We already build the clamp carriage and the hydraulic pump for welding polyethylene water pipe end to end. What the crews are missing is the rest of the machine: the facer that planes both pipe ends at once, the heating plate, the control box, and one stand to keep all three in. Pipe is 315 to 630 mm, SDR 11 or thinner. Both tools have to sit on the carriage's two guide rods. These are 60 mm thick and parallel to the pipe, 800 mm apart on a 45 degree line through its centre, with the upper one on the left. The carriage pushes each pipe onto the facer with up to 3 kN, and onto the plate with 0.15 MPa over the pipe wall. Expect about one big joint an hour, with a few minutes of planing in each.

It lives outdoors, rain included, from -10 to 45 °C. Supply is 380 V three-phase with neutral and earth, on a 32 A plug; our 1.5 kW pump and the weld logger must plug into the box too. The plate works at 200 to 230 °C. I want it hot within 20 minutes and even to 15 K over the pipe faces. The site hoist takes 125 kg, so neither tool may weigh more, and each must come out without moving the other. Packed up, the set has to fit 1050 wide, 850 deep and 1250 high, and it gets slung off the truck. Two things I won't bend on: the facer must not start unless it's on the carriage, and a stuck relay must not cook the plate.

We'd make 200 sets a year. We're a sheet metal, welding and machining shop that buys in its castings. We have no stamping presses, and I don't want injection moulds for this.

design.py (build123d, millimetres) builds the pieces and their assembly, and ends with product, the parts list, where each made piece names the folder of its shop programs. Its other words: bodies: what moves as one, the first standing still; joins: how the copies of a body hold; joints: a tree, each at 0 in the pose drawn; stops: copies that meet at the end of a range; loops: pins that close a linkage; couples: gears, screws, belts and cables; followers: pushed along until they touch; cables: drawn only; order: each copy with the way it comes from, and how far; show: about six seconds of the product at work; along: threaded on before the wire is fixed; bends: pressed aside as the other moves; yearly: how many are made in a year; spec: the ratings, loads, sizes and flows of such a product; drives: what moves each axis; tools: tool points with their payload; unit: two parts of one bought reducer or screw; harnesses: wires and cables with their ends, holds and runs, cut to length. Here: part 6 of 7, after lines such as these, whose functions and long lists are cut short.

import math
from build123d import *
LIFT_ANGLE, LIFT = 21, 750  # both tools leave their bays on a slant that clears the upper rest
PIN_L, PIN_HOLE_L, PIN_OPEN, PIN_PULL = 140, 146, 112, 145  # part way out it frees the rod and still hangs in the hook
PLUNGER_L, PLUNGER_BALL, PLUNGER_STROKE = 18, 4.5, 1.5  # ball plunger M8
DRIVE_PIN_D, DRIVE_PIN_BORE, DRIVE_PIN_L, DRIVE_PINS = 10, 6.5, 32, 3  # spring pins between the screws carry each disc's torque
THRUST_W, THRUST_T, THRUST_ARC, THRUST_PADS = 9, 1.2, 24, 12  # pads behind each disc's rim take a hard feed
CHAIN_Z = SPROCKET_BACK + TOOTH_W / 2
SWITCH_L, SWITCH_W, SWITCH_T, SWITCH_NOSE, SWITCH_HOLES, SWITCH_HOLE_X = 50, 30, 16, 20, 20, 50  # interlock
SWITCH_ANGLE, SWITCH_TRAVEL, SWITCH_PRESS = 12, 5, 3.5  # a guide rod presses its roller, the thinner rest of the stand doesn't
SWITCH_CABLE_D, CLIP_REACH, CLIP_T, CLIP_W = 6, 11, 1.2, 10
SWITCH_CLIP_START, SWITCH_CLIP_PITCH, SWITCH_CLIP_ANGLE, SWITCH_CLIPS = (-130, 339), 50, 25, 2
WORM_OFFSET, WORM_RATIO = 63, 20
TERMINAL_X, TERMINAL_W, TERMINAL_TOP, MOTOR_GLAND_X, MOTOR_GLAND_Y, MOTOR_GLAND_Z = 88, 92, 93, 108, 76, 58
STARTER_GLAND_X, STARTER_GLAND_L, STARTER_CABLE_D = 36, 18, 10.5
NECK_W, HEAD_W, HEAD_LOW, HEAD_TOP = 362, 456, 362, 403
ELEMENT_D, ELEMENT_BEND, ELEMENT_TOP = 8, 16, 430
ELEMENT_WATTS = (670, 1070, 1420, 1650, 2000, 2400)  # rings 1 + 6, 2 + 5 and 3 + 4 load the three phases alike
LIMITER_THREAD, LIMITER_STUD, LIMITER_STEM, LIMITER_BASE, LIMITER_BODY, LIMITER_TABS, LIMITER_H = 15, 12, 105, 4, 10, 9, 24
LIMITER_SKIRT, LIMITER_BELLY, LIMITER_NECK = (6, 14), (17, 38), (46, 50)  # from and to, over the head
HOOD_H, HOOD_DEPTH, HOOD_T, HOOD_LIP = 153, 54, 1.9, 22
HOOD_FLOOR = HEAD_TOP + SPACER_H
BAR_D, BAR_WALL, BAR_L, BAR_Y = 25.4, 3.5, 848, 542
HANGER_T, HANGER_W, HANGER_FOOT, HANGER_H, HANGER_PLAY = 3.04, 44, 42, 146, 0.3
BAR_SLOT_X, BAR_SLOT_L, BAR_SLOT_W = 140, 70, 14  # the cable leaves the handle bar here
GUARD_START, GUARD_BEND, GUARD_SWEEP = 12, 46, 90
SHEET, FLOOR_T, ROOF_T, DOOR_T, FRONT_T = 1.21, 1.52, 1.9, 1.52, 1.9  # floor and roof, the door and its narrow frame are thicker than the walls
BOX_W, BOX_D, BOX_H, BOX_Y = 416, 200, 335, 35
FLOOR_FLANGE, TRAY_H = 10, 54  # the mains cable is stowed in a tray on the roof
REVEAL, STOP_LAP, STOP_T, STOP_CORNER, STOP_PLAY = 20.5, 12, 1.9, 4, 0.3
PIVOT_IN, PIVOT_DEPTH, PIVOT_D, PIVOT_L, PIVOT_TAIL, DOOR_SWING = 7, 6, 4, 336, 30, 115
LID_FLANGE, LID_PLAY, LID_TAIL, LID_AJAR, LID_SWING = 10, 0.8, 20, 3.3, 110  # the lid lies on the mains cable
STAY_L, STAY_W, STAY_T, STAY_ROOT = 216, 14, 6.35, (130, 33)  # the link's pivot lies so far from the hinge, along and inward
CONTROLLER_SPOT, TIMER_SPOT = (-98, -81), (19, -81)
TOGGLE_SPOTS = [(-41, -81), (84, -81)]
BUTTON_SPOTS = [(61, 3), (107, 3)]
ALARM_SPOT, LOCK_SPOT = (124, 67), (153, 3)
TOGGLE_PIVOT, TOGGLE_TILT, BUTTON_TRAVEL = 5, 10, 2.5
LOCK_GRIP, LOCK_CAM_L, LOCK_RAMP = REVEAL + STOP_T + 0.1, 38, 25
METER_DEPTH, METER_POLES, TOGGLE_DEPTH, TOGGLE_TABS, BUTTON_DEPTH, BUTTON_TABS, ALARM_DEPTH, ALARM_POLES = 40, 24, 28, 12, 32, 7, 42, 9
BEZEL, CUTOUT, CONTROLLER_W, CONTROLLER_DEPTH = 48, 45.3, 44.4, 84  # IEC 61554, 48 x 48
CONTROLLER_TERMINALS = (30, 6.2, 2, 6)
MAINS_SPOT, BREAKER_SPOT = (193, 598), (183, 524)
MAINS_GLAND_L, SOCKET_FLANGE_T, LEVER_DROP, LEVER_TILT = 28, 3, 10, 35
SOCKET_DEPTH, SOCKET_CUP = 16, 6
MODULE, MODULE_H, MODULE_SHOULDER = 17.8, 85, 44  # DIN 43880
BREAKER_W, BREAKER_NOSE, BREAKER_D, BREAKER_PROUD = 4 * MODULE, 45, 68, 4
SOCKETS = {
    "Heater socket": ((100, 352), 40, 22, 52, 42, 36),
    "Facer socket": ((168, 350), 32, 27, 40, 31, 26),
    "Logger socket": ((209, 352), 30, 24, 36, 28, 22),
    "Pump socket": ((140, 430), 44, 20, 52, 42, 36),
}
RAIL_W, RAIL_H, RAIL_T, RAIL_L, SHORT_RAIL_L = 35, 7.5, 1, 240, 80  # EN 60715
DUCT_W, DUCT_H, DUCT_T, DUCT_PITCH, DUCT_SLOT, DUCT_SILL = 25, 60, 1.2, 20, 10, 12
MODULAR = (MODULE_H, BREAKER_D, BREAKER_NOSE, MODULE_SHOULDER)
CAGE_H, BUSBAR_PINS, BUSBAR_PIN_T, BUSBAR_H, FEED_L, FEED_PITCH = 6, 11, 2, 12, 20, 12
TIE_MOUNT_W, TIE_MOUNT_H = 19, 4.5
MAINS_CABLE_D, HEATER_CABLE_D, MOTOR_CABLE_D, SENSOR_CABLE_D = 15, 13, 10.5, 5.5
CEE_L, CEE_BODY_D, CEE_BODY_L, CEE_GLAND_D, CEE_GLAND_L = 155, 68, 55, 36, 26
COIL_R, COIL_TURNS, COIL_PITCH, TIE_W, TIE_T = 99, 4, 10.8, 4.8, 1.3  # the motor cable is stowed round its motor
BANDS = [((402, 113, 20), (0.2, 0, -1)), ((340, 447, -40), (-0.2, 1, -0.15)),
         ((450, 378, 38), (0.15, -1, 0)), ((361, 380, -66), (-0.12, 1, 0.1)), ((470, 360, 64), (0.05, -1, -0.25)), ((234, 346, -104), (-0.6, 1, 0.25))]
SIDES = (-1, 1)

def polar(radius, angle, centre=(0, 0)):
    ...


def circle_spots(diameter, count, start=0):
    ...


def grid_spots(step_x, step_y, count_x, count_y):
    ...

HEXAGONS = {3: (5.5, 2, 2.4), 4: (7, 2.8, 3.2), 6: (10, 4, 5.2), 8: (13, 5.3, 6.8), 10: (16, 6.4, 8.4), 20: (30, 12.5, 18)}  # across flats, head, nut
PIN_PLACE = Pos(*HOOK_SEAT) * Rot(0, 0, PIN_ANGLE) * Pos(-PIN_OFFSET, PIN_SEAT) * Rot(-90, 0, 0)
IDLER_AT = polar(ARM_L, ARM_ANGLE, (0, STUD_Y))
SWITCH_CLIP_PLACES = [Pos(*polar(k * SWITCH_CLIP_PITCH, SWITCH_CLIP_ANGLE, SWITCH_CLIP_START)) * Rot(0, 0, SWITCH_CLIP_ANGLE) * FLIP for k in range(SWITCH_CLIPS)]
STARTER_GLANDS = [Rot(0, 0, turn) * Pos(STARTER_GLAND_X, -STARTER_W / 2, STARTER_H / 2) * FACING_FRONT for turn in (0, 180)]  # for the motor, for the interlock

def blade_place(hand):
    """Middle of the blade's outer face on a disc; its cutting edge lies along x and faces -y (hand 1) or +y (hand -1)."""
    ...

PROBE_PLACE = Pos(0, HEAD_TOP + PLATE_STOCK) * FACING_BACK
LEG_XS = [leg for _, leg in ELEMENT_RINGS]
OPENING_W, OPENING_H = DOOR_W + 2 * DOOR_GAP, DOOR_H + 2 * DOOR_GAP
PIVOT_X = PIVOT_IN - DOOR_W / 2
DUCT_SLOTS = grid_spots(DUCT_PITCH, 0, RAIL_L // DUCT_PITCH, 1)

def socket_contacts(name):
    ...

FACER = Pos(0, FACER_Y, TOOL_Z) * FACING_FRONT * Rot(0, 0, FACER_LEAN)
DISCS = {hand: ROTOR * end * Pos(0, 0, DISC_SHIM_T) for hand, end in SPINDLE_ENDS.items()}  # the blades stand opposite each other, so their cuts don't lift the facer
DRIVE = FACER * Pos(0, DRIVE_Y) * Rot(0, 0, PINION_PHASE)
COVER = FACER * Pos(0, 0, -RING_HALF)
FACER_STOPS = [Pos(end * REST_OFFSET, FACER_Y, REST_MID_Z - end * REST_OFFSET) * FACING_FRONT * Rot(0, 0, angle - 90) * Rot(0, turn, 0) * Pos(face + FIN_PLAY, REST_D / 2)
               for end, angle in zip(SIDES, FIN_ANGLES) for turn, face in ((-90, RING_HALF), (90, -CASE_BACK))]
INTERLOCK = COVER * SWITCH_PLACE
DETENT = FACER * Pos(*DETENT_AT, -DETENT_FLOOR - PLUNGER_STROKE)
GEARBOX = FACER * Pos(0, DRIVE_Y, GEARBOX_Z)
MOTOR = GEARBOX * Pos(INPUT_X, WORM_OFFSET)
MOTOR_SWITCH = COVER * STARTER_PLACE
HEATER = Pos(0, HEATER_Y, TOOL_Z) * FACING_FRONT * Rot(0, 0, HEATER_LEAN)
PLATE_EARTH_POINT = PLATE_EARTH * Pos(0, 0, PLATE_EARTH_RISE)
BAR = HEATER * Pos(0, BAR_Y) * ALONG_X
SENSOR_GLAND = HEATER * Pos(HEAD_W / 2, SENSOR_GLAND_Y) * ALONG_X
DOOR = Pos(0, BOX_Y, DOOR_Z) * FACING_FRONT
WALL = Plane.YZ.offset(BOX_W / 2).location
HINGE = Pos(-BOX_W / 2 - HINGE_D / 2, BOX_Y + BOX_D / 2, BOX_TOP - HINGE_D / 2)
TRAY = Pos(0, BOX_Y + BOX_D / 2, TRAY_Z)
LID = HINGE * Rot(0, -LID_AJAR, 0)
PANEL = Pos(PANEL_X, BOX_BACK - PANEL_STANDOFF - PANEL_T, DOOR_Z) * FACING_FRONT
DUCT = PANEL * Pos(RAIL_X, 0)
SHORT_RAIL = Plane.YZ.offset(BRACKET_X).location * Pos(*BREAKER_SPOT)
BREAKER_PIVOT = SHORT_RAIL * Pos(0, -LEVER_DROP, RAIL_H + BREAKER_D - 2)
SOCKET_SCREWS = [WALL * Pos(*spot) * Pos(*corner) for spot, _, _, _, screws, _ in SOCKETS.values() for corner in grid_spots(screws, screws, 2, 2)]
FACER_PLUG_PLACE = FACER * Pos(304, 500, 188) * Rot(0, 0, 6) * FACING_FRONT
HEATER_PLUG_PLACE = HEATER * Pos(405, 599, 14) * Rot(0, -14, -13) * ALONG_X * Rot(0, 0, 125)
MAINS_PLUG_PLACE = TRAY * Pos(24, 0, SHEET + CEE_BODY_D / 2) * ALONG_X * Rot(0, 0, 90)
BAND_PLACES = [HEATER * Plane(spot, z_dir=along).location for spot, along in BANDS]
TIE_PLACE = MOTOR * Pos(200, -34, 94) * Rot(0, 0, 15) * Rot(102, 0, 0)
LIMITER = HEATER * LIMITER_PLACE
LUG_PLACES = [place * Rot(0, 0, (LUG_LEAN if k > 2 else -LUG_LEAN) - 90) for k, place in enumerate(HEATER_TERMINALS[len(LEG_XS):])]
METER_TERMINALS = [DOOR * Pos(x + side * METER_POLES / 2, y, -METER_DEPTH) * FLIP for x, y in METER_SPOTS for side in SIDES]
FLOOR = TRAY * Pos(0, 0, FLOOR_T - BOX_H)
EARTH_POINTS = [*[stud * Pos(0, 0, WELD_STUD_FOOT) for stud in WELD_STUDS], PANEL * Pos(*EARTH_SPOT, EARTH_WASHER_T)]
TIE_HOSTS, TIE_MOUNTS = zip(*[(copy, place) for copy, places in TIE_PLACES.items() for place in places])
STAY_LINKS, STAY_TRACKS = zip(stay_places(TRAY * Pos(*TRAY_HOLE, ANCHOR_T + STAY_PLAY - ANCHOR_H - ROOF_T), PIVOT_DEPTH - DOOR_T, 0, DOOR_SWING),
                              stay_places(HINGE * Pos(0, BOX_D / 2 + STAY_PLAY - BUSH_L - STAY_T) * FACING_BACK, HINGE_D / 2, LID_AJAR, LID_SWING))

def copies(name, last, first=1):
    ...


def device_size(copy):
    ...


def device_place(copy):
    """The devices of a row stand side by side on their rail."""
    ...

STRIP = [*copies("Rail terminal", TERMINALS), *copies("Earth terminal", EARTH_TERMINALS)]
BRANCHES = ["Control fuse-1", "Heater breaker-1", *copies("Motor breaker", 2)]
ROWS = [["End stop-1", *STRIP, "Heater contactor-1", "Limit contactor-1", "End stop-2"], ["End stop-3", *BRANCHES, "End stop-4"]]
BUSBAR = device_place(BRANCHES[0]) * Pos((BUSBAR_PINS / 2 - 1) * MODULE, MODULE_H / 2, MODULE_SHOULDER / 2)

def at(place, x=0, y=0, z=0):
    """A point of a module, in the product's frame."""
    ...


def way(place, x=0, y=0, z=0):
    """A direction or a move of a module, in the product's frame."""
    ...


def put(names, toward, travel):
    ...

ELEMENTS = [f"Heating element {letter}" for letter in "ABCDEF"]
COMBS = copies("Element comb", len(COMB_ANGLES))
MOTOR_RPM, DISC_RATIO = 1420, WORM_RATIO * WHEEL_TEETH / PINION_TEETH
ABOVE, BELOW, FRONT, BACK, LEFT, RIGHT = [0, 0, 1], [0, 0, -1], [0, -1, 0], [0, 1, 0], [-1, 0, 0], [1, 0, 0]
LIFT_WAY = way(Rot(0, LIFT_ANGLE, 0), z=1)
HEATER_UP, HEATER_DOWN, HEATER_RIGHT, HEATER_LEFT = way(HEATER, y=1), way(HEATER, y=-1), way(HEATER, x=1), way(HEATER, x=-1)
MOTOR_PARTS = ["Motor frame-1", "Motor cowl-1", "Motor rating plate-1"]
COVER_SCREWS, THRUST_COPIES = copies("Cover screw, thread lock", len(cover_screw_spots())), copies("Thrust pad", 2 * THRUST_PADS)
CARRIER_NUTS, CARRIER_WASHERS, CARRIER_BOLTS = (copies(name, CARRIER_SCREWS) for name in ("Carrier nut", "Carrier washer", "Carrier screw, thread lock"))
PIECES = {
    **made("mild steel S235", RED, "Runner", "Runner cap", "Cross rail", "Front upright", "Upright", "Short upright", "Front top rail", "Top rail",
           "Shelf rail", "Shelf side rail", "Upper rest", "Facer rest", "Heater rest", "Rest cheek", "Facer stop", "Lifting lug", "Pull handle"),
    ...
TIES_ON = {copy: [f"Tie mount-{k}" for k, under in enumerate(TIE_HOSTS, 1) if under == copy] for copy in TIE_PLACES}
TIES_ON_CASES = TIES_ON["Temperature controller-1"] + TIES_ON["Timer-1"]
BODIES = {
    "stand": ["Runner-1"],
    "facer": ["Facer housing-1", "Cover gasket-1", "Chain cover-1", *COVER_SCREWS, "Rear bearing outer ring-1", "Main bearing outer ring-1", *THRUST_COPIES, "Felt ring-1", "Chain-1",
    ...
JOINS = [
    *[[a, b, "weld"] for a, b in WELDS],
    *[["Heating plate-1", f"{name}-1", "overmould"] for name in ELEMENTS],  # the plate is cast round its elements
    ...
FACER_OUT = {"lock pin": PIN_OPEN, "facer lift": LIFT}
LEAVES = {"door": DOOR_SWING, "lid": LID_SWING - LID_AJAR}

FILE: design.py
JOINTS = [
    {"name": "facer lift", "type": "slide", "on": "stand", "moves": "facer", "at": at(FACER), "axis": LIFT_WAY, "range": [0, LIFT], "loose": True, "after": {"lock pin": PIN_OPEN}},
    {"name": "discs", "type": "hinge", "on": "facer", "moves": "discs", "at": at(FACER), "axis": BACK},
    {"name": "drive shaft", "type": "hinge", "on": "facer", "moves": "drive shaft", "at": at(GEARBOX), "axis": BACK},
    {"name": "motor rotor", "type": "hinge", "on": "facer", "moves": "motor rotor", "at": at(MOTOR), "axis": way(MOTOR, x=1)},
    {"name": "idler", "type": "hinge", "on": "facer", "moves": "idler", "at": at(FACER, *IDLER_AT, CHAIN_Z), "axis": BACK},
    {"name": "lock pin", "type": "slide", "on": "facer", "moves": "lock pin", "at": at(FACER * PIN_PLACE), "axis": way(FACER * PIN_PLACE, z=1), "range": [0, PIN_PULL], "comes_out": True,
     "holds_by": ["Plunger ball-1", "Lock pin-1"]},
    {"name": "pin detent", "type": "slide", "on": "facer", "moves": "pin detent", "at": at(DETENT), "axis": BACK, "range": [0, PLUNGER_STROKE]},
    {"name": "interlock", "type": "slide", "on": "facer", "moves": "interlock", "at": at(INTERLOCK, z=SWITCH_T / 2), "axis": way(INTERLOCK, x=1), "range": [0, SWITCH_TRAVEL]},
    {"name": "heater lift", "type": "slide", "on": "stand", "moves": "heater", "at": at(HEATER), "axis": LIFT_WAY, "range": [0, LIFT], "loose": True},
    {"name": "door", "type": "hinge", "on": "stand", "moves": "door", "at": at(DOOR, PIVOT_X, 0, -PIVOT_DEPTH), "axis": BELOW, "range": [0, DOOR_SWING], "after": {"door lock": 90}},
    {"name": "door lock", "type": "hinge", "on": "door", "moves": "door lock", "at": at(DOOR, *LOCK_SPOT), "axis": FRONT, "range": [0, 90], "holds_by": ["Lock barrel-1", "Lock plug-1"]},

    *[{"name": name, "type": "hinge", "on": "door", "moves": name, "at": at(DOOR, *spot, TOGGLE_PIVOT), "axis": LEFT, "range": [0, 2 * TOGGLE_TILT], "holds_by": [f"Toggle switch-{k}", f"Toggle lever-{k}"]}
      for k, name, spot in zip((1, 2), ("heating switch", "timer switch"), TOGGLE_SPOTS)],
    *[{"name": name, "type": "slide", "on": "door", "moves": name, "at": at(DOOR, *spot), "axis": BACK, "range": [0, BUTTON_TRAVEL]}
      for name, spot in zip(("soak button", "cooling button"), BUTTON_SPOTS)],
    {"name": "breaker lever", "type": "hinge", "on": "stand", "moves": "breaker lever", "at": at(BREAKER_PIVOT), "axis": BACK, "range": [0, 2 * LEVER_TILT], "holds_by": ["Breaker-1", "Breaker lever-1"]},
    {"name": "mains plug", "type": "slide", "on": "stand", "moves": "mains plug", "at": at(MAINS_PLUG_PLACE, z=CEE_L / 2), "axis": ABOVE, "range": [0, BOX_W + TRAY_H], "loose": True, "after": {**FACER_OUT, "lid": LEAVES["lid"]}},
    # The lid shuts once the mains cable and its plug are out, opens 30 degrees under the stowed facer, and without it stands open past its centre, against its stay
    {"name": "lid", "type": "hinge", "on": "stand", "moves": "lid", "at": at(HINGE), "axis": FRONT, "range": [-LID_AJAR, LEAVES["lid"]], "holds_by": "hand", "after": FACER_OUT},
    *[{"name": f"{leaf} stay", "type": "hinge", "on": "stand", "moves": f"{leaf} stay", "at": at(link), "axis": way(link, z=1)} for leaf, link in zip(LEAVES, STAY_LINKS)],
]

STAND_STEPS = [
    {"put": ["Cross rail-1"]},
    {"group": "upper rest", "steps": [{"put": ["Upper rest-1"]}, put(copies("Rest cheek", 2), ABOVE, 30), put(copies("Facer stop", 2), way(FACER_STOPS[0], y=1), 30)]},
    {"group": "facer rest", "steps": [{"put": ["Facer rest-1"]}, put(copies("Facer stop", 4, 3), way(FACER_STOPS[2], y=1), 30)]},
    {"group": "heater rest", "steps": [{"put": ["Heater rest-1"]}, put(copies("Rest cheek", 4, 3), ABOVE, 30)]},
    put("Runner-1", LEFT, 60), put("Cross rail-2", RIGHT, 60), put("Runner-2", RIGHT, 60),
    put(copies("Runner cap", 2), FRONT, 30), put(copies("Runner cap", 4, 3), BACK, 30),
    put(copies("Short upright", 2), ABOVE, 80), put("Top rail-3", ABOVE, 80), put("@facer rest", FRONT, 60), put("@heater rest", BACK, 60),
    put(copies("Upright", 4), ABOVE, 700), put(copies("Top rail", 2), ABOVE, 80), put("@upper rest", ABOVE, 80), put("Cross rail-3", FRONT, 60),
    put(copies("Front upright", 2), ABOVE, 120), put("Front top rail-1", ABOVE, 80), put("Shelf rail-1", FRONT, 60),
    put(copies("Shelf side rail", 2), ABOVE, 450), put(copies("Shelf rail", 3, 2), ABOVE, 450), put("Pull handle-1", FRONT, 60),
    put(copies("Lifting lug", 2), FRONT, 60), put(copies("Lifting lug", 4, 3), BACK, 60),
]

FACER_STEPS = [
    {"put": ["Facer housing-1"]},
    # Each bearing is pressed on by its inner ring, the rear one to the spindle's shoulder and the front one to the sleeve, while its outer ring slides into the housing
    {"group": "spindle", "steps": [{"put": ["Spindle-1"]}, put("Chain wheel-1", FRONT, 90), put(copies("Chain wheel screw, thread lock", 6), FRONT, 100),
                                   put(["Rear bearing outer ring-1", "Rear bearing inner ring-1"], FRONT, 90)]},
    put("@spindle", BACK, 120), put("Bearing sleeve-1", FRONT, 60), put(["Main bearing outer ring-1", "Main bearing inner ring-1"], FRONT, 50), put("Bearing spacer-1", FRONT, 30),
    {"group": "tensioner", "steps": [{"put": ["Tensioner arm-1"]}, put("Tensioner stud-1", FRONT, 30), put(["Idler inner ring-1", "Idler sprocket-1"], BACK, 30), put("Idler pin-1", BACK, 50), put("Idler screw, thread lock-1", BACK, 50)]},
    put("@tensioner", BACK, 120), put("Tensioner washer-1", FRONT, 50), put("Tensioner nut, thread lock-1", FRONT, 50),
    {"group": "gearmotor", "steps": [
        {"put": ["Gearbox case-1", "Gearbox wheel-1", "Gearbox worm-1"]}, put(copies("Side cover screw", 8), FRONT, 50),  # they come fitted
        put([*MOTOR_PARTS, "Motor shaft-1"], way(MOTOR, x=1), 80),
        {"put": copies("Motor bolt, thread lock", 2), "path": [way(MOTOR, x=-16.3), way(MOTOR, y=60)]},
        {"put": copies("Motor bolt, thread lock", 4, 3), "path": [way(MOTOR, x=-16.3), way(MOTOR, y=-120)]},
        {"group": "drive shaft", "steps": [{"put": ["Drive shaft-1"]}, put(["Sprocket key-1", "Gearbox key-1"], way(DRIVE, x=1), 20)]},
        put("@drive shaft", BACK, 150), put("Support washer-1", FRONT, 30), put("Shaft circlip-1", FRONT, 30),
        put("Shaft cap-1", FRONT, 40), put(copies("Shaft cap screw, thread lock", 4), FRONT, 40)]},
    put("@gearmotor", FRONT, 120), put(copies("Gearbox screw, thread lock", 8), BACK, 100),
    put("Drive sprocket-1", BACK, 80), put("Sprocket spacer-1", BACK, 40), put(["Tail bearing outer ring-1", "Tail bearing inner ring-1"], BACK, 40),  # drawn on by the shaft's end thread
    put("End washer-1", BACK, 40), put("End lock washer-1", BACK, 40), put("End screw-1", BACK, 50),
    {"put": ["Chain-1"], "in_place": "wound"},
    {"group": "chain cover", "steps": [{"put": ["Chain cover-1"]}, put(CARRIER_NUTS, FRONT, 20), put(["Felt ring-1", "Cover gasket-1"], FRONT, 20)]},
    put("@chain cover", BACK, 40), put(COVER_SCREWS, BACK, 40), put("Grease nipple-1", BACK, 30),
    # The carrier is screwed tight where the bearing has centred it, before the chain is tensioned; a bead of sealant then goes round its flange and screw heads
    put("Bearing carrier-1", BACK, 40), put(CARRIER_WASHERS, BACK, 30), put(CARRIER_BOLTS, BACK, 40),
    put(THRUST_COPIES[:THRUST_PADS], FRONT, 30), put(THRUST_COPIES[THRUST_PADS:], BACK, 30), put(["Motor switch-1", "Emergency stop-1"], BACK, 30), put(copies("Motor switch screw, thread lock", 4), BACK, 80),
    put(["Interlock switch-1", "Interlock plunger-1"], BACK, 30), put(copies("Interlock screw, thread lock", 2), BACK, 40),
    put(copies("Interlock clip", SWITCH_CLIPS), BACK, 30), put(copies("Interlock clip screw, thread lock", SWITCH_CLIPS), BACK, 30),
    put("Disc shim-1", FRONT, 30), put("Disc shim-2", BACK, 30),  # the gaps are tried with a feeler before the pins go in
    put("Front disc-1", FRONT, 250), put(copies("Disc screw, thread lock", 6), FRONT, 150), put("Rear disc-1", BACK, 40), put(copies("Disc screw, thread lock", 12, 7), BACK, 50),
    put(copies("Drive pin", DRIVE_PINS), FRONT, 150), put(copies("Drive pin", 2 * DRIVE_PINS, DRIVE_PINS + 1), BACK, 60),
    *[put(names, way(DISCS[1] * blade_place(1), z=1), 150) for names in ("Blade shim-1", "Blade-1", copies("Blade screw, thread lock", 4))],
    *[put(names, way(DISCS[-1] * blade_place(-1), z=1), 30) for names in ("Blade shim-2", "Blade-2", copies("Blade screw, thread lock", 8, 5))],
    put("Lanyard eye-1", FRONT, 200), put("Lanyard screw-1", FRONT, 200),
    put("Facer plug-1", FRONT, 60), put("Cable tie-1", FRONT, 40),  # both go on with the motor cable, which carries them
]

HEATER_STEPS = [
    {"put": COMBS}, put([f"{name}-1" for name in ELEMENTS], FRONT, 30), put("Heating plate-1", HEATER_DOWN, 800),  # the plate is poured round them in its die
    put("Temperature probe-1", HEATER_UP, 260), put(["Cut-out base-1", "Thermal cut-out-1"], HEATER_UP, 60), put(copies("Heat break", 2), HEATER_UP, 60),
    *[put(name, HEATER_UP, 60) for name in ("Plate earth stud-1", "Plate earth nut-1")],
    {"group": "terminal housing", "steps": [
        {"put": ["Terminal housing-1"]},
        *[{"put": [hanger], "turn": {"at": at(HEATER, side * (HEAD_W / 2 - HOOD_T), HOOD_FLOOR + HOOD_T + HANGER_H), "axis": way(HEATER, z=-side), "angle": 60},
           "path": [way(HEATER, -side * 10, -30), way(HEATER, z=60)]} for side, hanger in zip(SIDES, copies("Plate hanger", 2))],  # swung in between the lips
        put("Handle bar-1", HEATER_RIGHT, 700), put("Earth weld stud-3", FRONT, 60), put("Earth nut-3", FRONT, 60),
        {"put": [f"Clinch nut-{k}" for k in (1, 3, 5)], "path": [way(HEATER, z=-4), way(HEATER, y=30), way(HEATER, z=30)]},
        {"put": [f"Clinch nut-{k}" for k in (2, 4, 6)], "path": [way(HEATER, z=-4), way(HEATER, y=-30), way(HEATER, z=30)]},
        put("Sensor gland-1", HEATER_RIGHT, 230), {"put": ["Sensor gland nut-1"], "path": [way(HEATER, x=-20), way(HEATER, z=60)]},
        put("Hand grip-1", HEATER_LEFT, 170), put("Hand grip-2", HEATER_RIGHT, 170), put("Bar end cap-1", HEATER_LEFT, 30), put("Spiral gland-1", HEATER_RIGHT, 30)]},
    put("@terminal housing", HEATER_UP, 60),
    *[{"put": copies(name, 2), "path": [way(HEATER, y=rise), way(HEATER, z=60)]} for name, rise in (("Housing washer", 40), ("Housing spring washer", 40), ("Housing bolt", 96))],
    *[{"put": names, "path": [way(HEATER, y=-20), way(HEATER, z=60)]} for names in (copies("Housing washer", 4, 3), copies("Housing nut", 2), copies("Housing jam nut", 2))],
    {"put": [*copies("Terminal nut", 12), "Plate earth nut-2"], "path": [way(HEATER, y=30), way(HEATER, z=60)]},
    {"put": ["Star bar-1"], "path": [way(HEATER, y=30), way(HEATER, z=60)]},
    {"put": ["Cut-out boot-1"], "path": [way(HEATER, y=32), way(HEATER, z=60)]},  # it comes threaded on its lead, and is pushed down after the receptacles
    put(copies("Cable band", len(BANDS)), HEATER_RIGHT, 300), put("Heater plug-1", HEATER_UP, 60),  # they go on with the heater cable, which carries them
    {"put": copies("Terminal nut", 24, 13), "path": [way(HEATER, y=30), way(HEATER, z=60)]}, put("Earth lock washer-3", FRONT, 60), put("Earth nut-8", FRONT, 60),
    *[{"put": [name], "path": [way(HEATER, y=60), way(HEATER, z=60)]} for name in ("Plate earth lock washer-1", "Plate earth nut-3")],
    {"put": [*copies("Terminal boot", len(LEG_XS)), "Star bar cover-1"], "path": [way(HEATER, y=20), way(HEATER, z=60)]},
    {"group": "terminal cover", "steps": [{"put": ["Terminal cover-1"]}, *[put(name, BACK, 30) for name in ("Earth weld stud-4", "Earth nut-4", "Earth lock washer-4", "Earth nut-9")]]},
    put("@terminal cover", FRONT, 45), put(copies("Terminal cover screw", 6), FRONT, 30),
]

# In box and door the upper nuts of the studs are run on loosely, and tightened and shrouded with the door open once the wiring is in
DOOR_STEPS = [
    put("Stay track-1", BACK, 30), put("Stay link-1", BACK, 40), *[{"put": [name], "path": [[0, 0, -20], [0, 50, 0]]} for name in ("Stay bush-1", "Stay screw, thread lock-1")],
    put("Earth weld stud-2", BACK, 30), put("Earth nut-2", BACK, 30), put(TIES_ON["Door-1"], BACK, 30),
    put(["Voltmeter-1", "Voltmeter window-1"], FRONT, 80), put(["Ammeter-1", "Ammeter window-1"], FRONT, 80), put(copies("Meter nut", 4), BACK, 70), put(copies("Meter terminal nut", 4), BACK, 30),
    put(["Temperature controller-1", "Controller cover-1"], FRONT, 110), put(["Timer-1", "Timer cover-1"], FRONT, 110), put(copies("Panel clip", 2), BACK, 100),
    put(TIES_ON_CASES, ABOVE, 30),
    *[put([f"Toggle switch-{k}", f"Toggle lever-{k}"], BACK, 120) for k in (1, 2)], put(copies("Legend plate", 2), FRONT, 40), put(copies("Toggle cap nut", 2), FRONT, 40),
    *[put([f"Button body-{k}", f"Button-{k}"], FRONT, 60) for k in (1, 2)], put(copies("Button nut", 2), BACK, 100),
    put("Alarm-1", FRONT, 80), put("Alarm nut-1", BACK, 100),
    put(["Lock barrel-1", "Lock plug-1"], FRONT, 60), put("Lock nut-1", BACK, 100), put("Lock cam-1", BACK, 80), put("Lock cam screw, thread lock-1", BACK, 80),
    put(copies("Meter terminal nut", 8, 5), BACK, 60), put(copies("Meter shroud", 2), BACK, 60), put("Earth lock washer-2", BACK, 100), put("Earth nut-7", BACK, 100),
]

ON_DOOR = ["Door-1", *[copy for step in DOOR_STEPS for copy in step["put"] if copy not in BODIES["door stay"]]]
BOX_STEPS = [
    {"put": ["Box shell-1"]}, put(copies("Standoff", 4), BACK, 30), put(copies("Socket nut", len(SOCKET_SCREWS)), LEFT, 30),
    {"group": "box front", "steps": [{"put": ["Box front-1"]}, put("Door stop-1", BACK, 30)]}, put("@box front", FRONT, 50),
    {"group": "floor", "steps": [{"put": ["Box floor-1"]}, put("Earth weld stud-1", ABOVE, 30)]}, put("@floor", BELOW, 30),
    {"group": "roof", "steps": [{"put": ["Box roof-1"]}, put("Stay anchor-1", BELOW, 30)]}, put("@roof", ABOVE, 50), put("Box ear-1", LEFT, 30), put("Box ear-2", RIGHT, 30),
    {"group": "hinge stiffener", "steps": [{"put": ["Hinge stiffener-1"]}, put(copies("Hinge nut", 4), RIGHT, 30)]},
    put("Cable tray-1", ABOVE, 30), put("@hinge stiffener", ABOVE, 60),
    put("Door seal-1", FRONT, 40),
    *[{"put": names, "path": [[0, 0, 40], [20, 0, 0], [0, -200, 0]]} for names in (TIES_ON["Box floor-1"], ["Earth nut-1"], ["Earth lock washer-1"], ["Earth nut-6"])],
    put("Mains gland-1", RIGHT, 40), {"put": ["Mains gland nut-1"], "path": [[-50, 0, 0], [0, -200, 0]]},
    put([f"{name}-1" for name in SOCKETS], RIGHT, 60), put(copies("Socket screw", len(SOCKET_SCREWS)), RIGHT, 60),
    put(["Logger socket cap-1", "Pump socket cap-1"], RIGHT, 50),
    {"group": "mounting plate", "steps": [
        {"put": ["Mounting plate-1"]}, put([*copies("Device rail", 2), "Wiring duct-1", *TIES_ON["Mounting plate-1"]], FRONT, 30), put(copies("Rail screw", 6), FRONT, 80), put(copies("Rail nut", 6), BACK, 30),
        put("Earth stud-1", BACK, 40), put("Earth washer-1", FRONT, 80), put("Earth nut-5", FRONT, 80),
        *[put(device, FRONT, 110) for row in ROWS for device in row], put("Busbar-1", ABOVE, 30), put(copies("Clamp screw", BUSBAR_PINS), FRONT, 80), put("Neutral bridge-1", FRONT, 60)]},  # the clamp screws come in their devices
    {"put": ["@mounting plate"], "path": [[0, -30, 0], [0, 0, -5.5], [0, -190, 0]]},  # it dips under the stay's anchor
    put(copies("Mounting plate screw", 4), FRONT, 220), put("Mains plug-1", ABOVE, 80),
    # The main breaker is wired in the doorway, its screws toward the fitter, and then goes back on its looped tails; two screws from outside free it again
    {"group": "breaker", "steps": [
        {"put": ["Breaker bracket-1"]}, put(copies("Bracket nut", 2), FRONT, 100), put("Breaker rail-1", RIGHT, 30), put(copies("Rail screw", 8, 7), RIGHT, 30), put(copies("Rail nut", 8, 7), LEFT, 40),
        put(["Breaker-1", "Breaker lever-1"], RIGHT, 30)]},
    {"put": ["@breaker"], "path": [[-22, 0, 0], [0, -40, 0], [-30, 0, 0], [0, -200, 0]]}, put(copies("Bracket screw", 2), BACK, 30),
    put("Earth lock washer-5", FRONT, 220), put("Earth nut-10", FRONT, 220), put("Duct cover-1", FRONT, 150), put("Pivot washer-1", FRONT, 30),
    {"group": "door", "steps": [{"put": ["Door-1"]}, *DOOR_STEPS]},
    {"put": ["@door"], "turn": {"at": at(DOOR, OPENING_W / 2 - STOP_LAP, 0, -LOCK_GRIP), "axis": ABOVE, "angle": 4}, "path": [way(Rot(0, 0, 4), x=-17), [0, -130, 0]]},
    put("Door pivot-1", ABOVE, PIVOT_L + TRAY_H + 10),
    *[{"put": [name], "path": [[0, 0, -30], [0, -80, 0]], "aside": dict.fromkeys(ON_DOOR, [0, -300, 0])} for name in ("Stay bush-4", "Stay screw, thread lock-4")],
    {"group": "lid", "steps": [
        {"put": ["Lid-1"]}, put("Stay track-2", way(LID, z=-1), 60), put(["Hinge eye half-1", "Front hinge leaf-1"], way(LID, z=-1), 30), put(["Hinge eye half-2", "Rear hinge leaf-1"], way(LID, z=-1), 30),
        put("Lid handle-1", way(LID, z=1), 30), put(copies("Lid handle screw", 2), way(LID, z=1), 60), put(copies("Lid handle nut", 2), way(LID, z=-1), 30),
        put("Stay link-2", way(LID, z=-1), 60), *[{"put": [name], "path": [[0, -20, 0], [0, 0, -70]]} for name in ("Stay bush-2", "Stay screw, thread lock-2")]]},
    put("@lid", ABOVE, 60), put(copies("Hinge screw", 4), LEFT, 50), put("Stay bush-3", BACK, 30), put("Stay screw, thread lock-3", BACK, 30),
]


def led(place, *points):
    """Points of a module along which a cable is led."""
    return [at(place, *point) for point in points]


def hairpin(place, start, end, bulge):
    """Half a turn of cable from start to end."""
    middle = (Vector(start) + Vector(end)) / 2
    spoke = Vector(start) - middle
    return led(place, *[middle + spoke * along + Vector(bulge) * spoke.length * across for along, across in circle_spots(2, 8)[:5]])


def coil(top, bottom, angles, radius=COIL_R):
    """Part of a slanting turn round the motor, which lies at x = top above it (angle 0) and at x = bottom under it."""
    spokes = [polar(1, angle) for angle in angles]
    return led(MOTOR, *[((top + bottom) / 2 + up * (top - bottom) / 2 - front * COIL_PITCH, up * radius, front * radius) for up, front in spokes])


def plug_end(copy, place, kind, amps, mm2=4):
    """A loose plug, wired after the cable is threaded through its gland."""
    return {"on": copy, "drawn": copy, "by": kind, "at": at(place), "out": way(place, z=-1), "amps": amps, "mm2": mm2, "fitted_in_place": True}


def pins_end(copy, by, out, names, spots):
    """Single wires side by side, each on its own pin."""
    pins = {str(name): spot for name, spot in zip(names, spots)}
    return {"on": copy, "by": by, "at": at(Pos(sum(map(Vector, pins.values()), Vector()) / len(pins))), "out": out, "pins": pins}


def device_end(copy, side, names="1", place=None, size=None):
    """Ferrules in the upper (1) or lower (-1) terminals of a rail device."""
    place, (width, height, _, _, shoulder, poles) = place or device_place(copy), size or device_size(copy)
    return pins_end(copy, "ferrule", way(place, y=side), names, [at(place, x, side * height / 2, shoulder / 2) for x, _ in grid_spots(width / poles, 0, poles, 1)])


def back_end(copy, by, place, depth, spots):
    """The pins on the back of an instrument or socket, numbered from 1."""
    return pins_end(copy, by, way(place, z=-1), range(1, len(spots) + 1), [at(place, *spot, -depth) for spot in spots])


def socket_end(name, first=1, last=None):
    """A socket's solder cups, or some of them; each joint is sleeved."""
    place, spots = WALL * Pos(*SOCKETS[name][0]), socket_contacts(name)[first - 1:last]
    return pins_end(f"{name}-1", "solder", way(place, z=-1), range(first, first + len(spots)), [at(place, *spot, -SOCKET_DEPTH - SOCKET_CUP) for spot in spots])


def ring_end(copy, d, place, out):
    """A ring lug on the lower nut of a stud."""
    return {"on": copy, "by": f"ring M{d}", "at": at(place, z=HEXAGONS[d][2]), "out": out, "row": way(place, z=1)}


def ties(first, *bundles):
    """Ties on the mounts from this one on, round bundles so thick."""
    return {f"tie {k}": {"tie": f"Tie mount-{k}", "at": at(TIE_MOUNTS[k - 1], z=TIE_MOUNT_H + d / 2), "along": way(TIE_MOUNTS[k - 1], x=1)} for k, d in enumerate(bundles, first)}


def three_phase(branch, start, start_pins, end, end_pins, mm2, amps):
    return [[f"{branch} {net}", f"{start}.{a}", f"{end}.{b}", f"{mm2} mm2 flex {colour}", amps] for (net, colour), a, b in zip(PHASES, start_pins, end_pins)]


PHASES = [("L1", "brown"), ("L2", "black"), ("L3", "grey")]
NEUTRAL, EARTH = ("N", "blue"), ("PE", "green-yellow")
MAINS_AMPS, HEATER_AMPS, MOTOR_AMPS, CONTROL_AMPS, PHASE_VOLTS = 21, 14, 3.5, 0.1, 220
OVER, UNDER, BEHIND = (0, 30, 60, 85), (145, 180), (210, 240, 270, 300, 330)
SAG, ARCH = (0, -1, 0), (0, 1, 0)
MAIN = (SHORT_RAIL * Pos(0, 0, RAIL_H), (BREAKER_W, *MODULAR, 4))

MAINS_HARNESS = {
    "name": "Mains cable", "after": "Mains plug-1",
    "ends": {"supply": plug_end("Mains plug-1", MAINS_PLUG_PLACE, "M40 5", 32, 6),
             "strip": {"by": "strip", "at": at(WALL, *MAINS_SPOT, -12), "along": LEFT},
             "breaker": device_end("Breaker-1", 1, "1357", *MAIN),
             "earth": ring_end("Earth stud-1", 6, EARTH_POINTS[4], ABOVE)},
    "holds": {"gland": {"by": "Mains gland-1", "at": at(WALL, *MAINS_SPOT, MAINS_GLAND_L / 2), "along": RIGHT}},
    "runs": [["gland", 2750, *led(TRAY, (265, 50, -39), (293, 23, -8), (287, -30, 38), (260, -68, 58), (208, -85, 62), (150, -86, 58), (20, -86, 48)),
              *hairpin(TRAY, (-100, -86, 43), (-100, 70, 30), LEFT), *hairpin(TRAY, (116, 70, 27), (116, -88, 26), RIGHT),
              *hairpin(TRAY, (-100, -88, 26), (-100, 72, 10), LEFT), *hairpin(TRAY, (116, 72, 10), (116, -86, 10), RIGHT),
              *hairpin(TRAY, (-85, -80, 10), (-85, 34, 22), LEFT), "supply"],
             ["gland", 26, "strip"], ["strip", 225, *led(PANEL, (185, 140, 14), (140, 152, 24), (108, 146, 22), (122, 128, 10)), "earth"],
             {"via": ["strip", 200, *led(PANEL, (186, 140, 48), (176, 146, 98), (204, 136, 106), (200, 122, 64)), "breaker"], "cover": "sleeve"}],
    "cables": [{"kind": "5x6 rubber cable", "d": MAINS_CABLE_D, "from": "supply", "to": "strip",
                "cores": [[net, str(k), str(k), colour, amps] for k, ((net, colour), amps) in enumerate(zip([*PHASES, NEUTRAL, EARTH], [MAINS_AMPS] * 3 + [0.3, 0]), 1)]}],
    "wires": [*[[net, f"strip.{k}", f"breaker.{2 * k - 1}", f"6 mm2 flex {colour}", MAINS_AMPS] for k, (net, colour) in enumerate(PHASES, 1)],
              ["N", "strip.4", "breaker.7", "6 mm2 flex blue", 0.3], ["PE", "strip.5", "earth.1", "6 mm2 flex green-yellow"]],
}

MOTOR_HARNESS = {
    "name": "Motor cable", "after": "Cable tie-1",
    "ends": {"motor": {"on": "Motor frame-1", "by": "lead", "at": at(MOTOR, MOTOR_GLAND_X, MOTOR_GLAND_Y, MOTOR_GLAND_Z), "out": FRONT},
             "plug": plug_end("Facer plug-1", FACER_PLUG_PLACE, "M23 4", 25)},
    "holds": {f"tie {k}": {"by": "Cable tie-1", "at": at(TIE_PLACE, x), "along": way(TIE_PLACE, z=1)} for k, (x, _) in enumerate(grid_spots(COIL_PITCH, 0, COIL_TURNS, 1), 1)},
    "runs": [["motor", 755, *led(MOTOR, (111, 62, 92), (118, 26, 108), (125, -26, 104), (140, -72, 80), (158, -96, 42), (170, -99, 0)),
              *coil(175, 170, BEHIND), *coil(175, 217, OVER), "tie 2", 630, *coil(175, 217, UNDER),
              *coil(188, 215, BEHIND), *coil(188, 230, OVER), "tie 3", 630, *coil(188, 230, UNDER),
              *coil(203, 228, BEHIND), *coil(203, 243, OVER), "tie 4", 680, *coil(203, 243, UNDER),
              *coil(162, 236, BEHIND, COIL_R + 12), *coil(162, 200, OVER, COIL_R + 2), "tie 1", 84, "plug"]],
    "cables": [{"kind": "4x1.5 rubber cable", "d": MOTOR_CABLE_D, "from": "plug", "to": "motor",
                "cores": [[net, str(k), str(k), colour, MOTOR_AMPS if k < 4 else 0] for k, (net, colour) in enumerate([*PHASES, EARTH], 1)]}],
}

# The phases pass through the motor's terminal box to the starter, and come back switched to the windings
STARTER_HARNESS = {
    "name": "Starter cable", "after": "Motor switch screw, thread lock-1",
    "ends": {"motor": {"on": "Motor frame-1", "by": "lead", "at": at(MOTOR, MOTOR_GLAND_X, MOTOR_GLAND_Y, -MOTOR_GLAND_Z), "out": BACK},
             "starter": {"on": "Motor switch-1", "by": "lead", "at": at(MOTOR_SWITCH * STARTER_GLANDS[0], z=STARTER_GLAND_L), "out": way(FACER, y=1)}},
    "runs": [["starter", 340, *led(FACER, (62, 645, -70), (150, 682, -52)), "motor"]],
    "cables": [{"kind": "7x1.5 rubber cable", "d": STARTER_CABLE_D, "from": "motor", "to": "starter",
                "cores": [[net, str(k), str(k), colour, MOTOR_AMPS if k < 7 else 0] for k, (net, colour) in enumerate([*PHASES, ("U", "red"), ("V", "white"), ("W", "orange"), EARTH], 1)]}],
}
# The interlock's contact lies in the holding coil of the motor's start-stop switch
INTERLOCK_HARNESS = {
    "name": "Interlock cable", "after": "Interlock clip screw, thread lock-1",
    "ends": {"interlock": {"on": "Interlock switch-1", "by": "lead", "at": at(INTERLOCK, SWITCH_NOSE + SWITCH_L, 0, SWITCH_T / 2), "out": way(INTERLOCK, x=1)},
             "starter": {"on": "Motor switch-1", "by": "lead", "at": at(MOTOR_SWITCH * STARTER_GLANDS[1], z=STARTER_GLAND_L), "out": way(FACER, y=-1)}},
    "holds": {f"clip {k}": {"by": f"Interlock clip-{k}", "at": at(COVER * place, 0, CLIP_REACH, CLIP_T + SWITCH_CABLE_D / 2), "along": way(COVER * place, x=1)}
              for k, place in enumerate(SWITCH_CLIP_PLACES, 1)},
    "runs": [["interlock", 57, "clip 1", 50, "clip 2", 88, "starter"]],
    "cables": [{"kind": "3x0.75 silicone cable", "d": SWITCH_CABLE_D, "from": "interlock", "to": "starter",
                "cores": [["Coil feed", "1", "1", "brown", 0.05], ["Coil", "2", "2", "black", 0.05], ["PE", "3", "3", "green-yellow", 0]]}],
}

# Each core's net, colour, pin of the plug, end in the housing, and current
HEATER_CORES = [*[(net, colour, str(k), f"{net}.1", HEATER_AMPS) for k, (net, colour) in enumerate(PHASES, 1)], (*EARTH, "4", "PE.1", 0),
                ("Heating on", "red", "7", "cut-out.1", CONTROL_AMPS), ("Limit coil", "white", "8", "cut-out.2", CONTROL_AMPS)]
# The elements lie in star; a link, crimped into the same lug, takes each phase on from its outer element to an inner one
LINKS = [(net, colour, 3 + rank, 2 - rank, length) for rank, ((net, colour), length) in enumerate(zip(PHASES, (76, 108, 140)))]
HEATER_HARNESS = {
    "name": "Heater cable", "after": "Heater plug-1",
    "ends": {"plug": plug_end("Heater plug-1", HEATER_PLUG_PLACE, "M40 8", 25),
             "strip": {"by": "strip", "body": "heater", "at": at(HEATER, 98, 496, 4), "along": way(HEATER, -1, -1)},  # the jacket reaches past the slot's edge
             "probe": {"on": "Temperature probe-1", "by": "lead", "at": at(HEATER * PROBE_PLACE, z=45), "out": HEATER_UP},
             "cut-out": pins_end("Thermal cut-out-1", "spade 6.3", HEATER_UP, "12", [at(LIMITER, side * LIMITER_TABS / 2, 0, LIMITER_H) for side in SIDES]),
             "PE": ring_end("Earth weld stud-3", 6, EARTH_POINTS[2], HEATER_LEFT), "cover earth": ring_end("Earth weld stud-4", 6, EARTH_POINTS[3], HEATER_UP),
             "plate earth": ring_end("Plate earth stud-1", 6, PLATE_EARTH_POINT, way(HEATER, 0.75, 0, -0.66)),
             **{name: ring_end(f"{ELEMENTS[k]}-1", 4, LUG_PLACES[k], way(LUG_PLACES[k], x=1))
                for net, _, outer, inner, _ in LINKS for name, k in ((net, outer), (f"{net} link", inner))}},
    "holds": {"gland": {"by": "Spiral gland-1", "at": at(BAR, z=BAR_L / 2), "along": HEATER_RIGHT},
              "sensor gland": {"by": "Sensor gland-1", "at": at(SENSOR_GLAND, z=25), "along": way(HEATER, 1, -0.33)},  # the lead sags from its mouth
              "boot": {"by": "Cut-out boot-1", "at": at(LIMITER, z=sum(LIMITER_NECK) / 2), "along": HEATER_UP},
              "meet": {"at": at(HEATER, 479, 468), "along": way(HEATER, -0.2, -1)},
              **{f"band {k}": {"by": f"Cable band-{k}", "at": at(place), "along": way(place, z=1)} for k, place in enumerate(BAND_PLACES, 1)}},
    "runs": [["strip", 341, at(HEATER, BAR_SLOT_X + BAR_SLOT_L / 2, BAR_Y), "gland", 114, at(HEATER, *polar(GUARD_BEND, 45, (BAR_L / 2 + GUARD_START, BAR_Y - GUARD_BEND))), "meet"],
             *[{"via": ["strip", length, end], "cover": "white sleeve"} for end, length in (("L1", 78), ("L2", 69), ("L3", 80), ("PE", 150))],
             {"via": ["strip", 84, "boot", 12, "cut-out"], "cover": "white sleeve"},
             *[{"via": [net, length, at(HEATER, (LEG_XS[outer] + LEG_XS[inner]) / 2, ELEMENT_TOP + 48 - 6 * inner, 14), f"{net} link"], "cover": "white sleeve"} for net, _, outer, inner, length in LINKS],
             {"via": ["PE", 150, at(HEATER, 166, 462, -15), "plate earth"], "cover": "white sleeve"},
             ["plate earth", 170, *led(HEATER, (165, 436, -10), (176, 480, 8), (192, 506, 14)), "cover earth"],
             ["probe", 290, *led(HEATER, (14, 482, -6), (50, 496, -15), (150, 488, -15)), "sensor gland"],
             ["sensor gland", 256, *led(HEATER, (305, 472, 3), (356, 467, 4), (412, 483, 0), (455, 498, -16), (474, 488, -18)), "meet"],
             ["meet", 418, *led(HEATER, (439, 375, 6), (403, 305, 34), (390, 230, 62), (394, 160, 72)),
              "band 1", 384, *led(HEATER, (408, 160, -22), (397, 240, -8), (364, 365, -24)),
              "band 2", 385, *hairpin(HEATER, (330, 516, -42), (400, 516, 44), ARCH),
              "band 3", 405, *hairpin(HEATER, (456, 286, 32), (380, 286, -80), SAG),
              "band 4", 478, *hairpin(HEATER, (350, 514, -46), (430, 514, 58), ARCH),
              "band 5", 420, *led(HEATER, (466, 295, 28), (436, 250, -40), (370, 241, -108), (295, 277, -120)),
              "band 6", 432, *led(HEATER, (192, 423, -84), (174, 502, -66), (212, 562, -54), (304, 596, -24)), "plug"]],
    "cables": [{"kind": "6x2.5 silicone cable", "d": HEATER_CABLE_D, "from": "plug", "to": "strip",
                "cores": [[net, pin, str(k), colour, amps] for k, (net, colour, pin, _, amps) in enumerate(HEATER_CORES, 1)]},
               {"kind": "2x0.5 silicone thermocouple cable", "d": SENSOR_CABLE_D, "from": "plug", "to": "probe", "cores": [["K+", "5", "1", "green", 0], ["K-", "6", "2", "white", 0]]}],
    "wires": [*[[net, f"strip.{k}", end, f"2.5 mm2 silicone {colour}", amps] for k, (net, colour, _, end, amps) in enumerate(HEATER_CORES, 1)],
              ["PE", "PE.1", "plate earth.1", "2.5 mm2 PTFE green-yellow"], ["PE", "plate earth.1", "cover earth.1", "2.5 mm2 PTFE green-yellow"],
              *[[net, f"{net}.1", f"{net} link.1", f"2.5 mm2 PTFE {colour}", round(ELEMENT_WATTS[inner] / PHASE_VOLTS, 1)] for net, colour, _, inner, _ in LINKS]],
}

# Terminals X1, X2: the fused phases; X3, X4: neutral; X5, X6: the ammeter's loop; X7 to X9: earth
CONTROL, CONTROL_NEUTRAL, BOND = "0.75 mm2 flex red", "0.75 mm2 flex blue", "2.5 mm2 flex green-yellow"

DUCT_MIDDLE = DUCT * Pos(0, 0, DUCT_H / 2)
PANEL_HARNESS = {
    "name": "Panel wiring", "after": "Mains plug-1",
    "ends": {"main": device_end("Breaker-1", -1, "2468", *MAIN),
             "feed": pins_end("Busbar-1", "ferrule", RIGHT, "123", [at(BUSBAR, BUSBAR_PINS * MODULE / 2 + FEED_L, BUSBAR_H / 2, z) for z, _ in grid_spots(FEED_PITCH, 0, 3, 1)]),
             "fuse": device_end("Control fuse-1", -1, "24"),
             **{name: device_end(copy, -1, "246") for name, copy in zip(("heater breaker", "facer breaker", "pump breaker"), BRANCHES[1:])},
             "contactor": device_end("Heater contactor-1", 1, (1, 3, 5, "A1")), "limit": device_end("Limit contactor-1", 1, (1, 3, 5, "A1")), "heater": socket_end("Heater socket", last=3),
             **{f"X{k}": device_end(copy, 1) for k, copy in enumerate(STRIP, 1)},
             "earth": ring_end("Earth stud-1", 6, EARTH_POINTS[4], BELOW), "facer": socket_end("Facer socket"), "pump": socket_end("Pump socket")},
    "holds": {**{f"slot {k}": {"at": at(DUCT_MIDDLE, *DUCT_SLOTS[k - 1]), "along": RIGHT} for k in (4, 5, 6, 8, 10, 12)},
              "fork": {"at": at(PANEL, 132, -4, DUCT_H / 2), "along": RIGHT}, **ties(1, 11.5, 13.5)},
    "runs": [*[{"via": [f"slot {a}", (b - a) * DUCT_PITCH + 1, f"slot {b}"], "in": "Wiring duct-1"} for a, b in ((4, 5), (5, 6), (6, 8), (8, 10), (10, 12))],
             ["fuse", 49, at(DUCT_MIDDLE, DUCT_SLOTS[2][0], DUCT_W / 2), "slot 4"], ["heater breaker", 46, "slot 6"], ["facer breaker", 36, "slot 8"], ["pump breaker", 34, "slot 10"],
             *[[f"X{k + 1}", 55, f"slot {4 + k // 3}"] for k in range(len(STRIP))], ["contactor", 67, at(DUCT_MIDDLE, DUCT_SLOTS[7][0], -DUCT_W / 2), "slot 6"], ["limit", 50, at(DUCT_MIDDLE, DUCT_SLOTS[10][0], -DUCT_W / 2), "slot 12"],
             ["slot 12", 39, "fork", 200, *led(PANEL, (160, -12, 75), (186, -28, 104), (196, -30, 66)), "main"],
             ["fork", 62, "tie 1", 100, "feed"], ["tie 1", 39, "earth"], ["fork", 54, "tie 2", 145, "facer"], ["tie 2", 140, "pump"], ["tie 2", 200, "heater"]],
    "wires": [*three_phase("Bus", "main", "246", "feed", "123", 6, MAINS_AMPS),
              ["Neutral", "main.8", "X3.1", "4 mm2 flex blue", 0.3], ["Neutral", "X4.1", "contactor.A1", CONTROL_NEUTRAL, CONTROL_AMPS], ["Neutral", "contactor.A1", "limit.A1", CONTROL_NEUTRAL, CONTROL_AMPS],
              ["Fused L2", "fuse.2", "X1.1", CONTROL, 0.3], ["Fused L3", "fuse.4", "X2.1", CONTROL, CONTROL_AMPS],
              ["Ammeter feed", "heater breaker.2", "X5.1", "4 mm2 flex brown", HEATER_AMPS], ["Heater L1", "X6.1", "contactor.1", "4 mm2 flex brown", HEATER_AMPS],
              *three_phase("Heater", "heater breaker", "246", "contactor", "135", 4, HEATER_AMPS)[1:], *three_phase("Plate", "limit", "135", "heater", "123", 4, HEATER_AMPS),
              *three_phase("Facer", "facer breaker", "246", "facer", "123", 1.5, MOTOR_AMPS), *three_phase("Pump", "pump breaker", "246", "pump", "123", 1.5, MOTOR_AMPS),
              ["PE", "earth.1", "X7.1", "4 mm2 green-yellow"], ["PE", "X8.1", "facer.4", "1.5 mm2 green-yellow"], ["PE", "X9.1", "pump.4", "1.5 mm2 green-yellow"]],
}

# Controller and timer: supply on 1 and 2, relay on 3 and 4; the timer's start inputs on 7 to 9, the thermocouple on 11 and 12
DOOR_HARNESS = {
    "name": "Door wiring", "after": "Door pivot-1",
    "ends": {**{f"X{k}": device_end(copy, -1) for k, copy in enumerate(STRIP, 1)},
             "contactor": device_end("Heater contactor-1", -1, (2, 4, 6, "A2")), "limit": device_end("Limit contactor-1", -1, (2, 4, 6, "A2")),
             "heater": socket_end("Heater socket", first=4), "logger": socket_end("Logger socket"),
             "box earth": ring_end("Earth weld stud-1", 6, EARTH_POINTS[0], RIGHT), "door earth": ring_end("Earth weld stud-2", 6, EARTH_POINTS[1], BELOW),
             **{name: ring_end(copy, 4, place, BELOW) for name, copy, place in zip(("V1", "V2", "A1", "A2"), ["Voltmeter-1"] * 2 + ["Ammeter-1"] * 2, METER_TERMINALS)},
             **{name: back_end(copy, "ferrule", DOOR * Pos(*spot), CONTROLLER_DEPTH, grid_spots(*CONTROLLER_TERMINALS))
                for name, copy, spot in (("controller", "Temperature controller-1", CONTROLLER_SPOT), ("timer", "Timer-1", TIMER_SPOT))},
             **{f"toggle {k}": back_end(f"Toggle switch-{k}", "spade 6.3", DOOR * Pos(*spot), DOOR_T + TOGGLE_DEPTH, grid_spots(0, TOGGLE_TABS, 1, 2)) for k, spot in enumerate(TOGGLE_SPOTS, 1)},
             **{f"button {k}": back_end(f"Button body-{k}", "solder", DOOR * Pos(*spot), BUTTON_DEPTH, grid_spots(BUTTON_TABS, 0, 2, 1)) for k, spot in enumerate(BUTTON_SPOTS, 1)},
             "alarm": back_end("Alarm-1", "ferrule", DOOR * Pos(*ALARM_SPOT), ALARM_DEPTH, grid_spots(ALARM_POLES, 0, 2, 1))},
    "holds": {"strip": {"at": at(FLOOR, -80, 15, 12), "along": LEFT}, **ties(3, 14, 9, 12, 10, 14, 13, 11, 10, 8, 9, 10)},
    "runs": [*[[f"X{k + 1}", 80, "strip"] for k in range(len(STRIP))], ["strip", 105, "box earth"],
             ["heater", 100, "tie 6", 80, "tie 5", 67, "tie 4", 52, "strip", 80, "tie 3"], ["logger", 148, "tie 6"], ["contactor", 76, "tie 4"], ["limit", 71, "tie 5"],
             {"via": ["tie 3", 230, at(FLOOR, -182, -52, 50), "tie 7"], "cover": "spiral"},  # rises beside the hinge, and twists as the door opens
             ["tie 7", 85, "tie 8", 52, "tie 9", 57, "tie 10", 57, "tie 11", 100, "alarm"], ["tie 7", 110, "door earth"], ["tie 7", 105, "V1"], ["tie 7", 120, "V2"],
             ["tie 8", 148, "toggle 1"], ["tie 9", 85, "A1"], ["tie 9", 105, "A2"],
             *[{"via": [start, length, tie, loop, at(DOOR * Pos(*spot), 38, 32, -CONTROLLER_DEPTH - behind), end], "cover": "ties"}
               for start, length, tie, loop, spot, behind, end in (("tie 8", 125, "tie 12", 150, CONTROLLER_SPOT, 26, "controller"), ("tie 9", 150, "tie 13", 108, TIMER_SPOT, 12, "timer"))],
             ["tie 10", 75, "button 1"], ["tie 11", 145, "toggle 2"], ["tie 11", 70, "button 2"]],
    "wires": [["Ammeter feed", "X5.1", "A1.1", "4 mm2 flex brown", HEATER_AMPS], ["Heater L1", "A2.1", "X6.1", "4 mm2 flex brown", HEATER_AMPS],
              *three_phase("Switched", "contactor", "246", "limit", "246", 4, HEATER_AMPS),
              *[[net, start, end, CONTROL, CONTROL_AMPS] for net, start, end in (
                  ("Fused L2", "X1.1", "V1.1"), ("Fused L3", "X2.1", "V2.1"), ("Fused L2", "X1.1", "toggle 1.1"), ("Fused L2", "toggle 1.1", "toggle 2.1"),
                  ("Heating on", "toggle 1.2", "controller.1"), ("Heating on", "toggle 1.2", "controller.3"), ("Heat call", "controller.4", "contactor.A2"),
                  ("Heating on", "controller.3", "heater.7"), ("Limit coil", "heater.8", "limit.A2"),
                  ("Timer on", "toggle 2.2", "timer.1"), ("Timer on", "toggle 2.2", "timer.3"), ("Alarm", "timer.4", "alarm.1"),
                  ("Start common", "timer.7", "button 1.1"), ("Start common", "timer.7", "button 2.1"), ("Soak start", "button 1.2", "timer.8"), ("Cooling start", "button 2.2", "timer.9"))],
              *[["Neutral", start, end, CONTROL_NEUTRAL, CONTROL_AMPS] for start, end in (("X3.1", "controller.2"), ("X4.1", "timer.2"), ("timer.2", "alarm.2"))],
              ["PE", "X7.1", "box earth.1", "4 mm2 green-yellow"], ["PE", "X8.1", "door earth.1", BOND], ["PE", "X9.1", "heater.4", BOND]],
    "cables": [{"kind": "2x0.22 screened thermocouple cable", "d": 3.8, "from": "heater", "to": end, "cores": [["K+", "5", plus, "green", 0], ["K-", "6", minus, "white", 0]]}
               for end, plus, minus in (("controller", "11", "12"), ("logger", "1", "2"))],
}

product = {
    "name": "Butt fusion machine 630: facer, heating plate and control box in their stand",
    "yearly": 200,
    "pieces": PIECES,
    "bodies": BODIES,
    "joins": JOINS,
    "joints": JOINTS,
    "loops": [{"between": [leaf, f"{leaf} stay"], "type": "slot", "at": at(link, STAY_L), "axis": way(link, z=1), "along": way(track, x=1)} for leaf, link, track in zip(LEAVES, STAY_LINKS, STAY_TRACKS)],
    "stops": [*[{"joint": leaf, "at": swing, "between": [f"Stay track-{k}", f"Stay bush-{k}"]} for k, (leaf, swing) in enumerate(LEAVES.items(), 1)],
              {"joint": "lid", "at": -LID_AJAR, "between": ["Lid-1", "Cable tray-1"]}],
    "bends": [["Door seal-1", "Door-1"]],
    "followers": [{"joint": "pin detent", "between": ["Plunger ball-1", "Lock pin-1"], "toward": -1}],
    "couples": [
        {"follows": "drive shaft", "drive": "discs", "between": ["Drive sprocket-1", "Chain wheel-1"], "belt": "Chain-1"},
        {"follows": "idler", "drive": "discs", "between": ["Idler sprocket-1", "Chain wheel-1"], "belt": "Chain-1"},
        {"follows": "motor rotor", "drive": "drive shaft", "ratio": WORM_RATIO, "between": ["Gearbox worm-1", "Gearbox wheel-1"], "unit": True},
    ],
    # 10.1 N m x 76 x 0.81 (worm) x 0.97 (chain) at 1420 / 76 = 18.7 rpm
    "drives": [{"joint": "discs", "by": ["Motor frame-1", "Motor shaft-1"], "rated": 600, "peak": 1100, "speed": round(MOTOR_RPM * 6 / DISC_RATIO), "brake": False}],
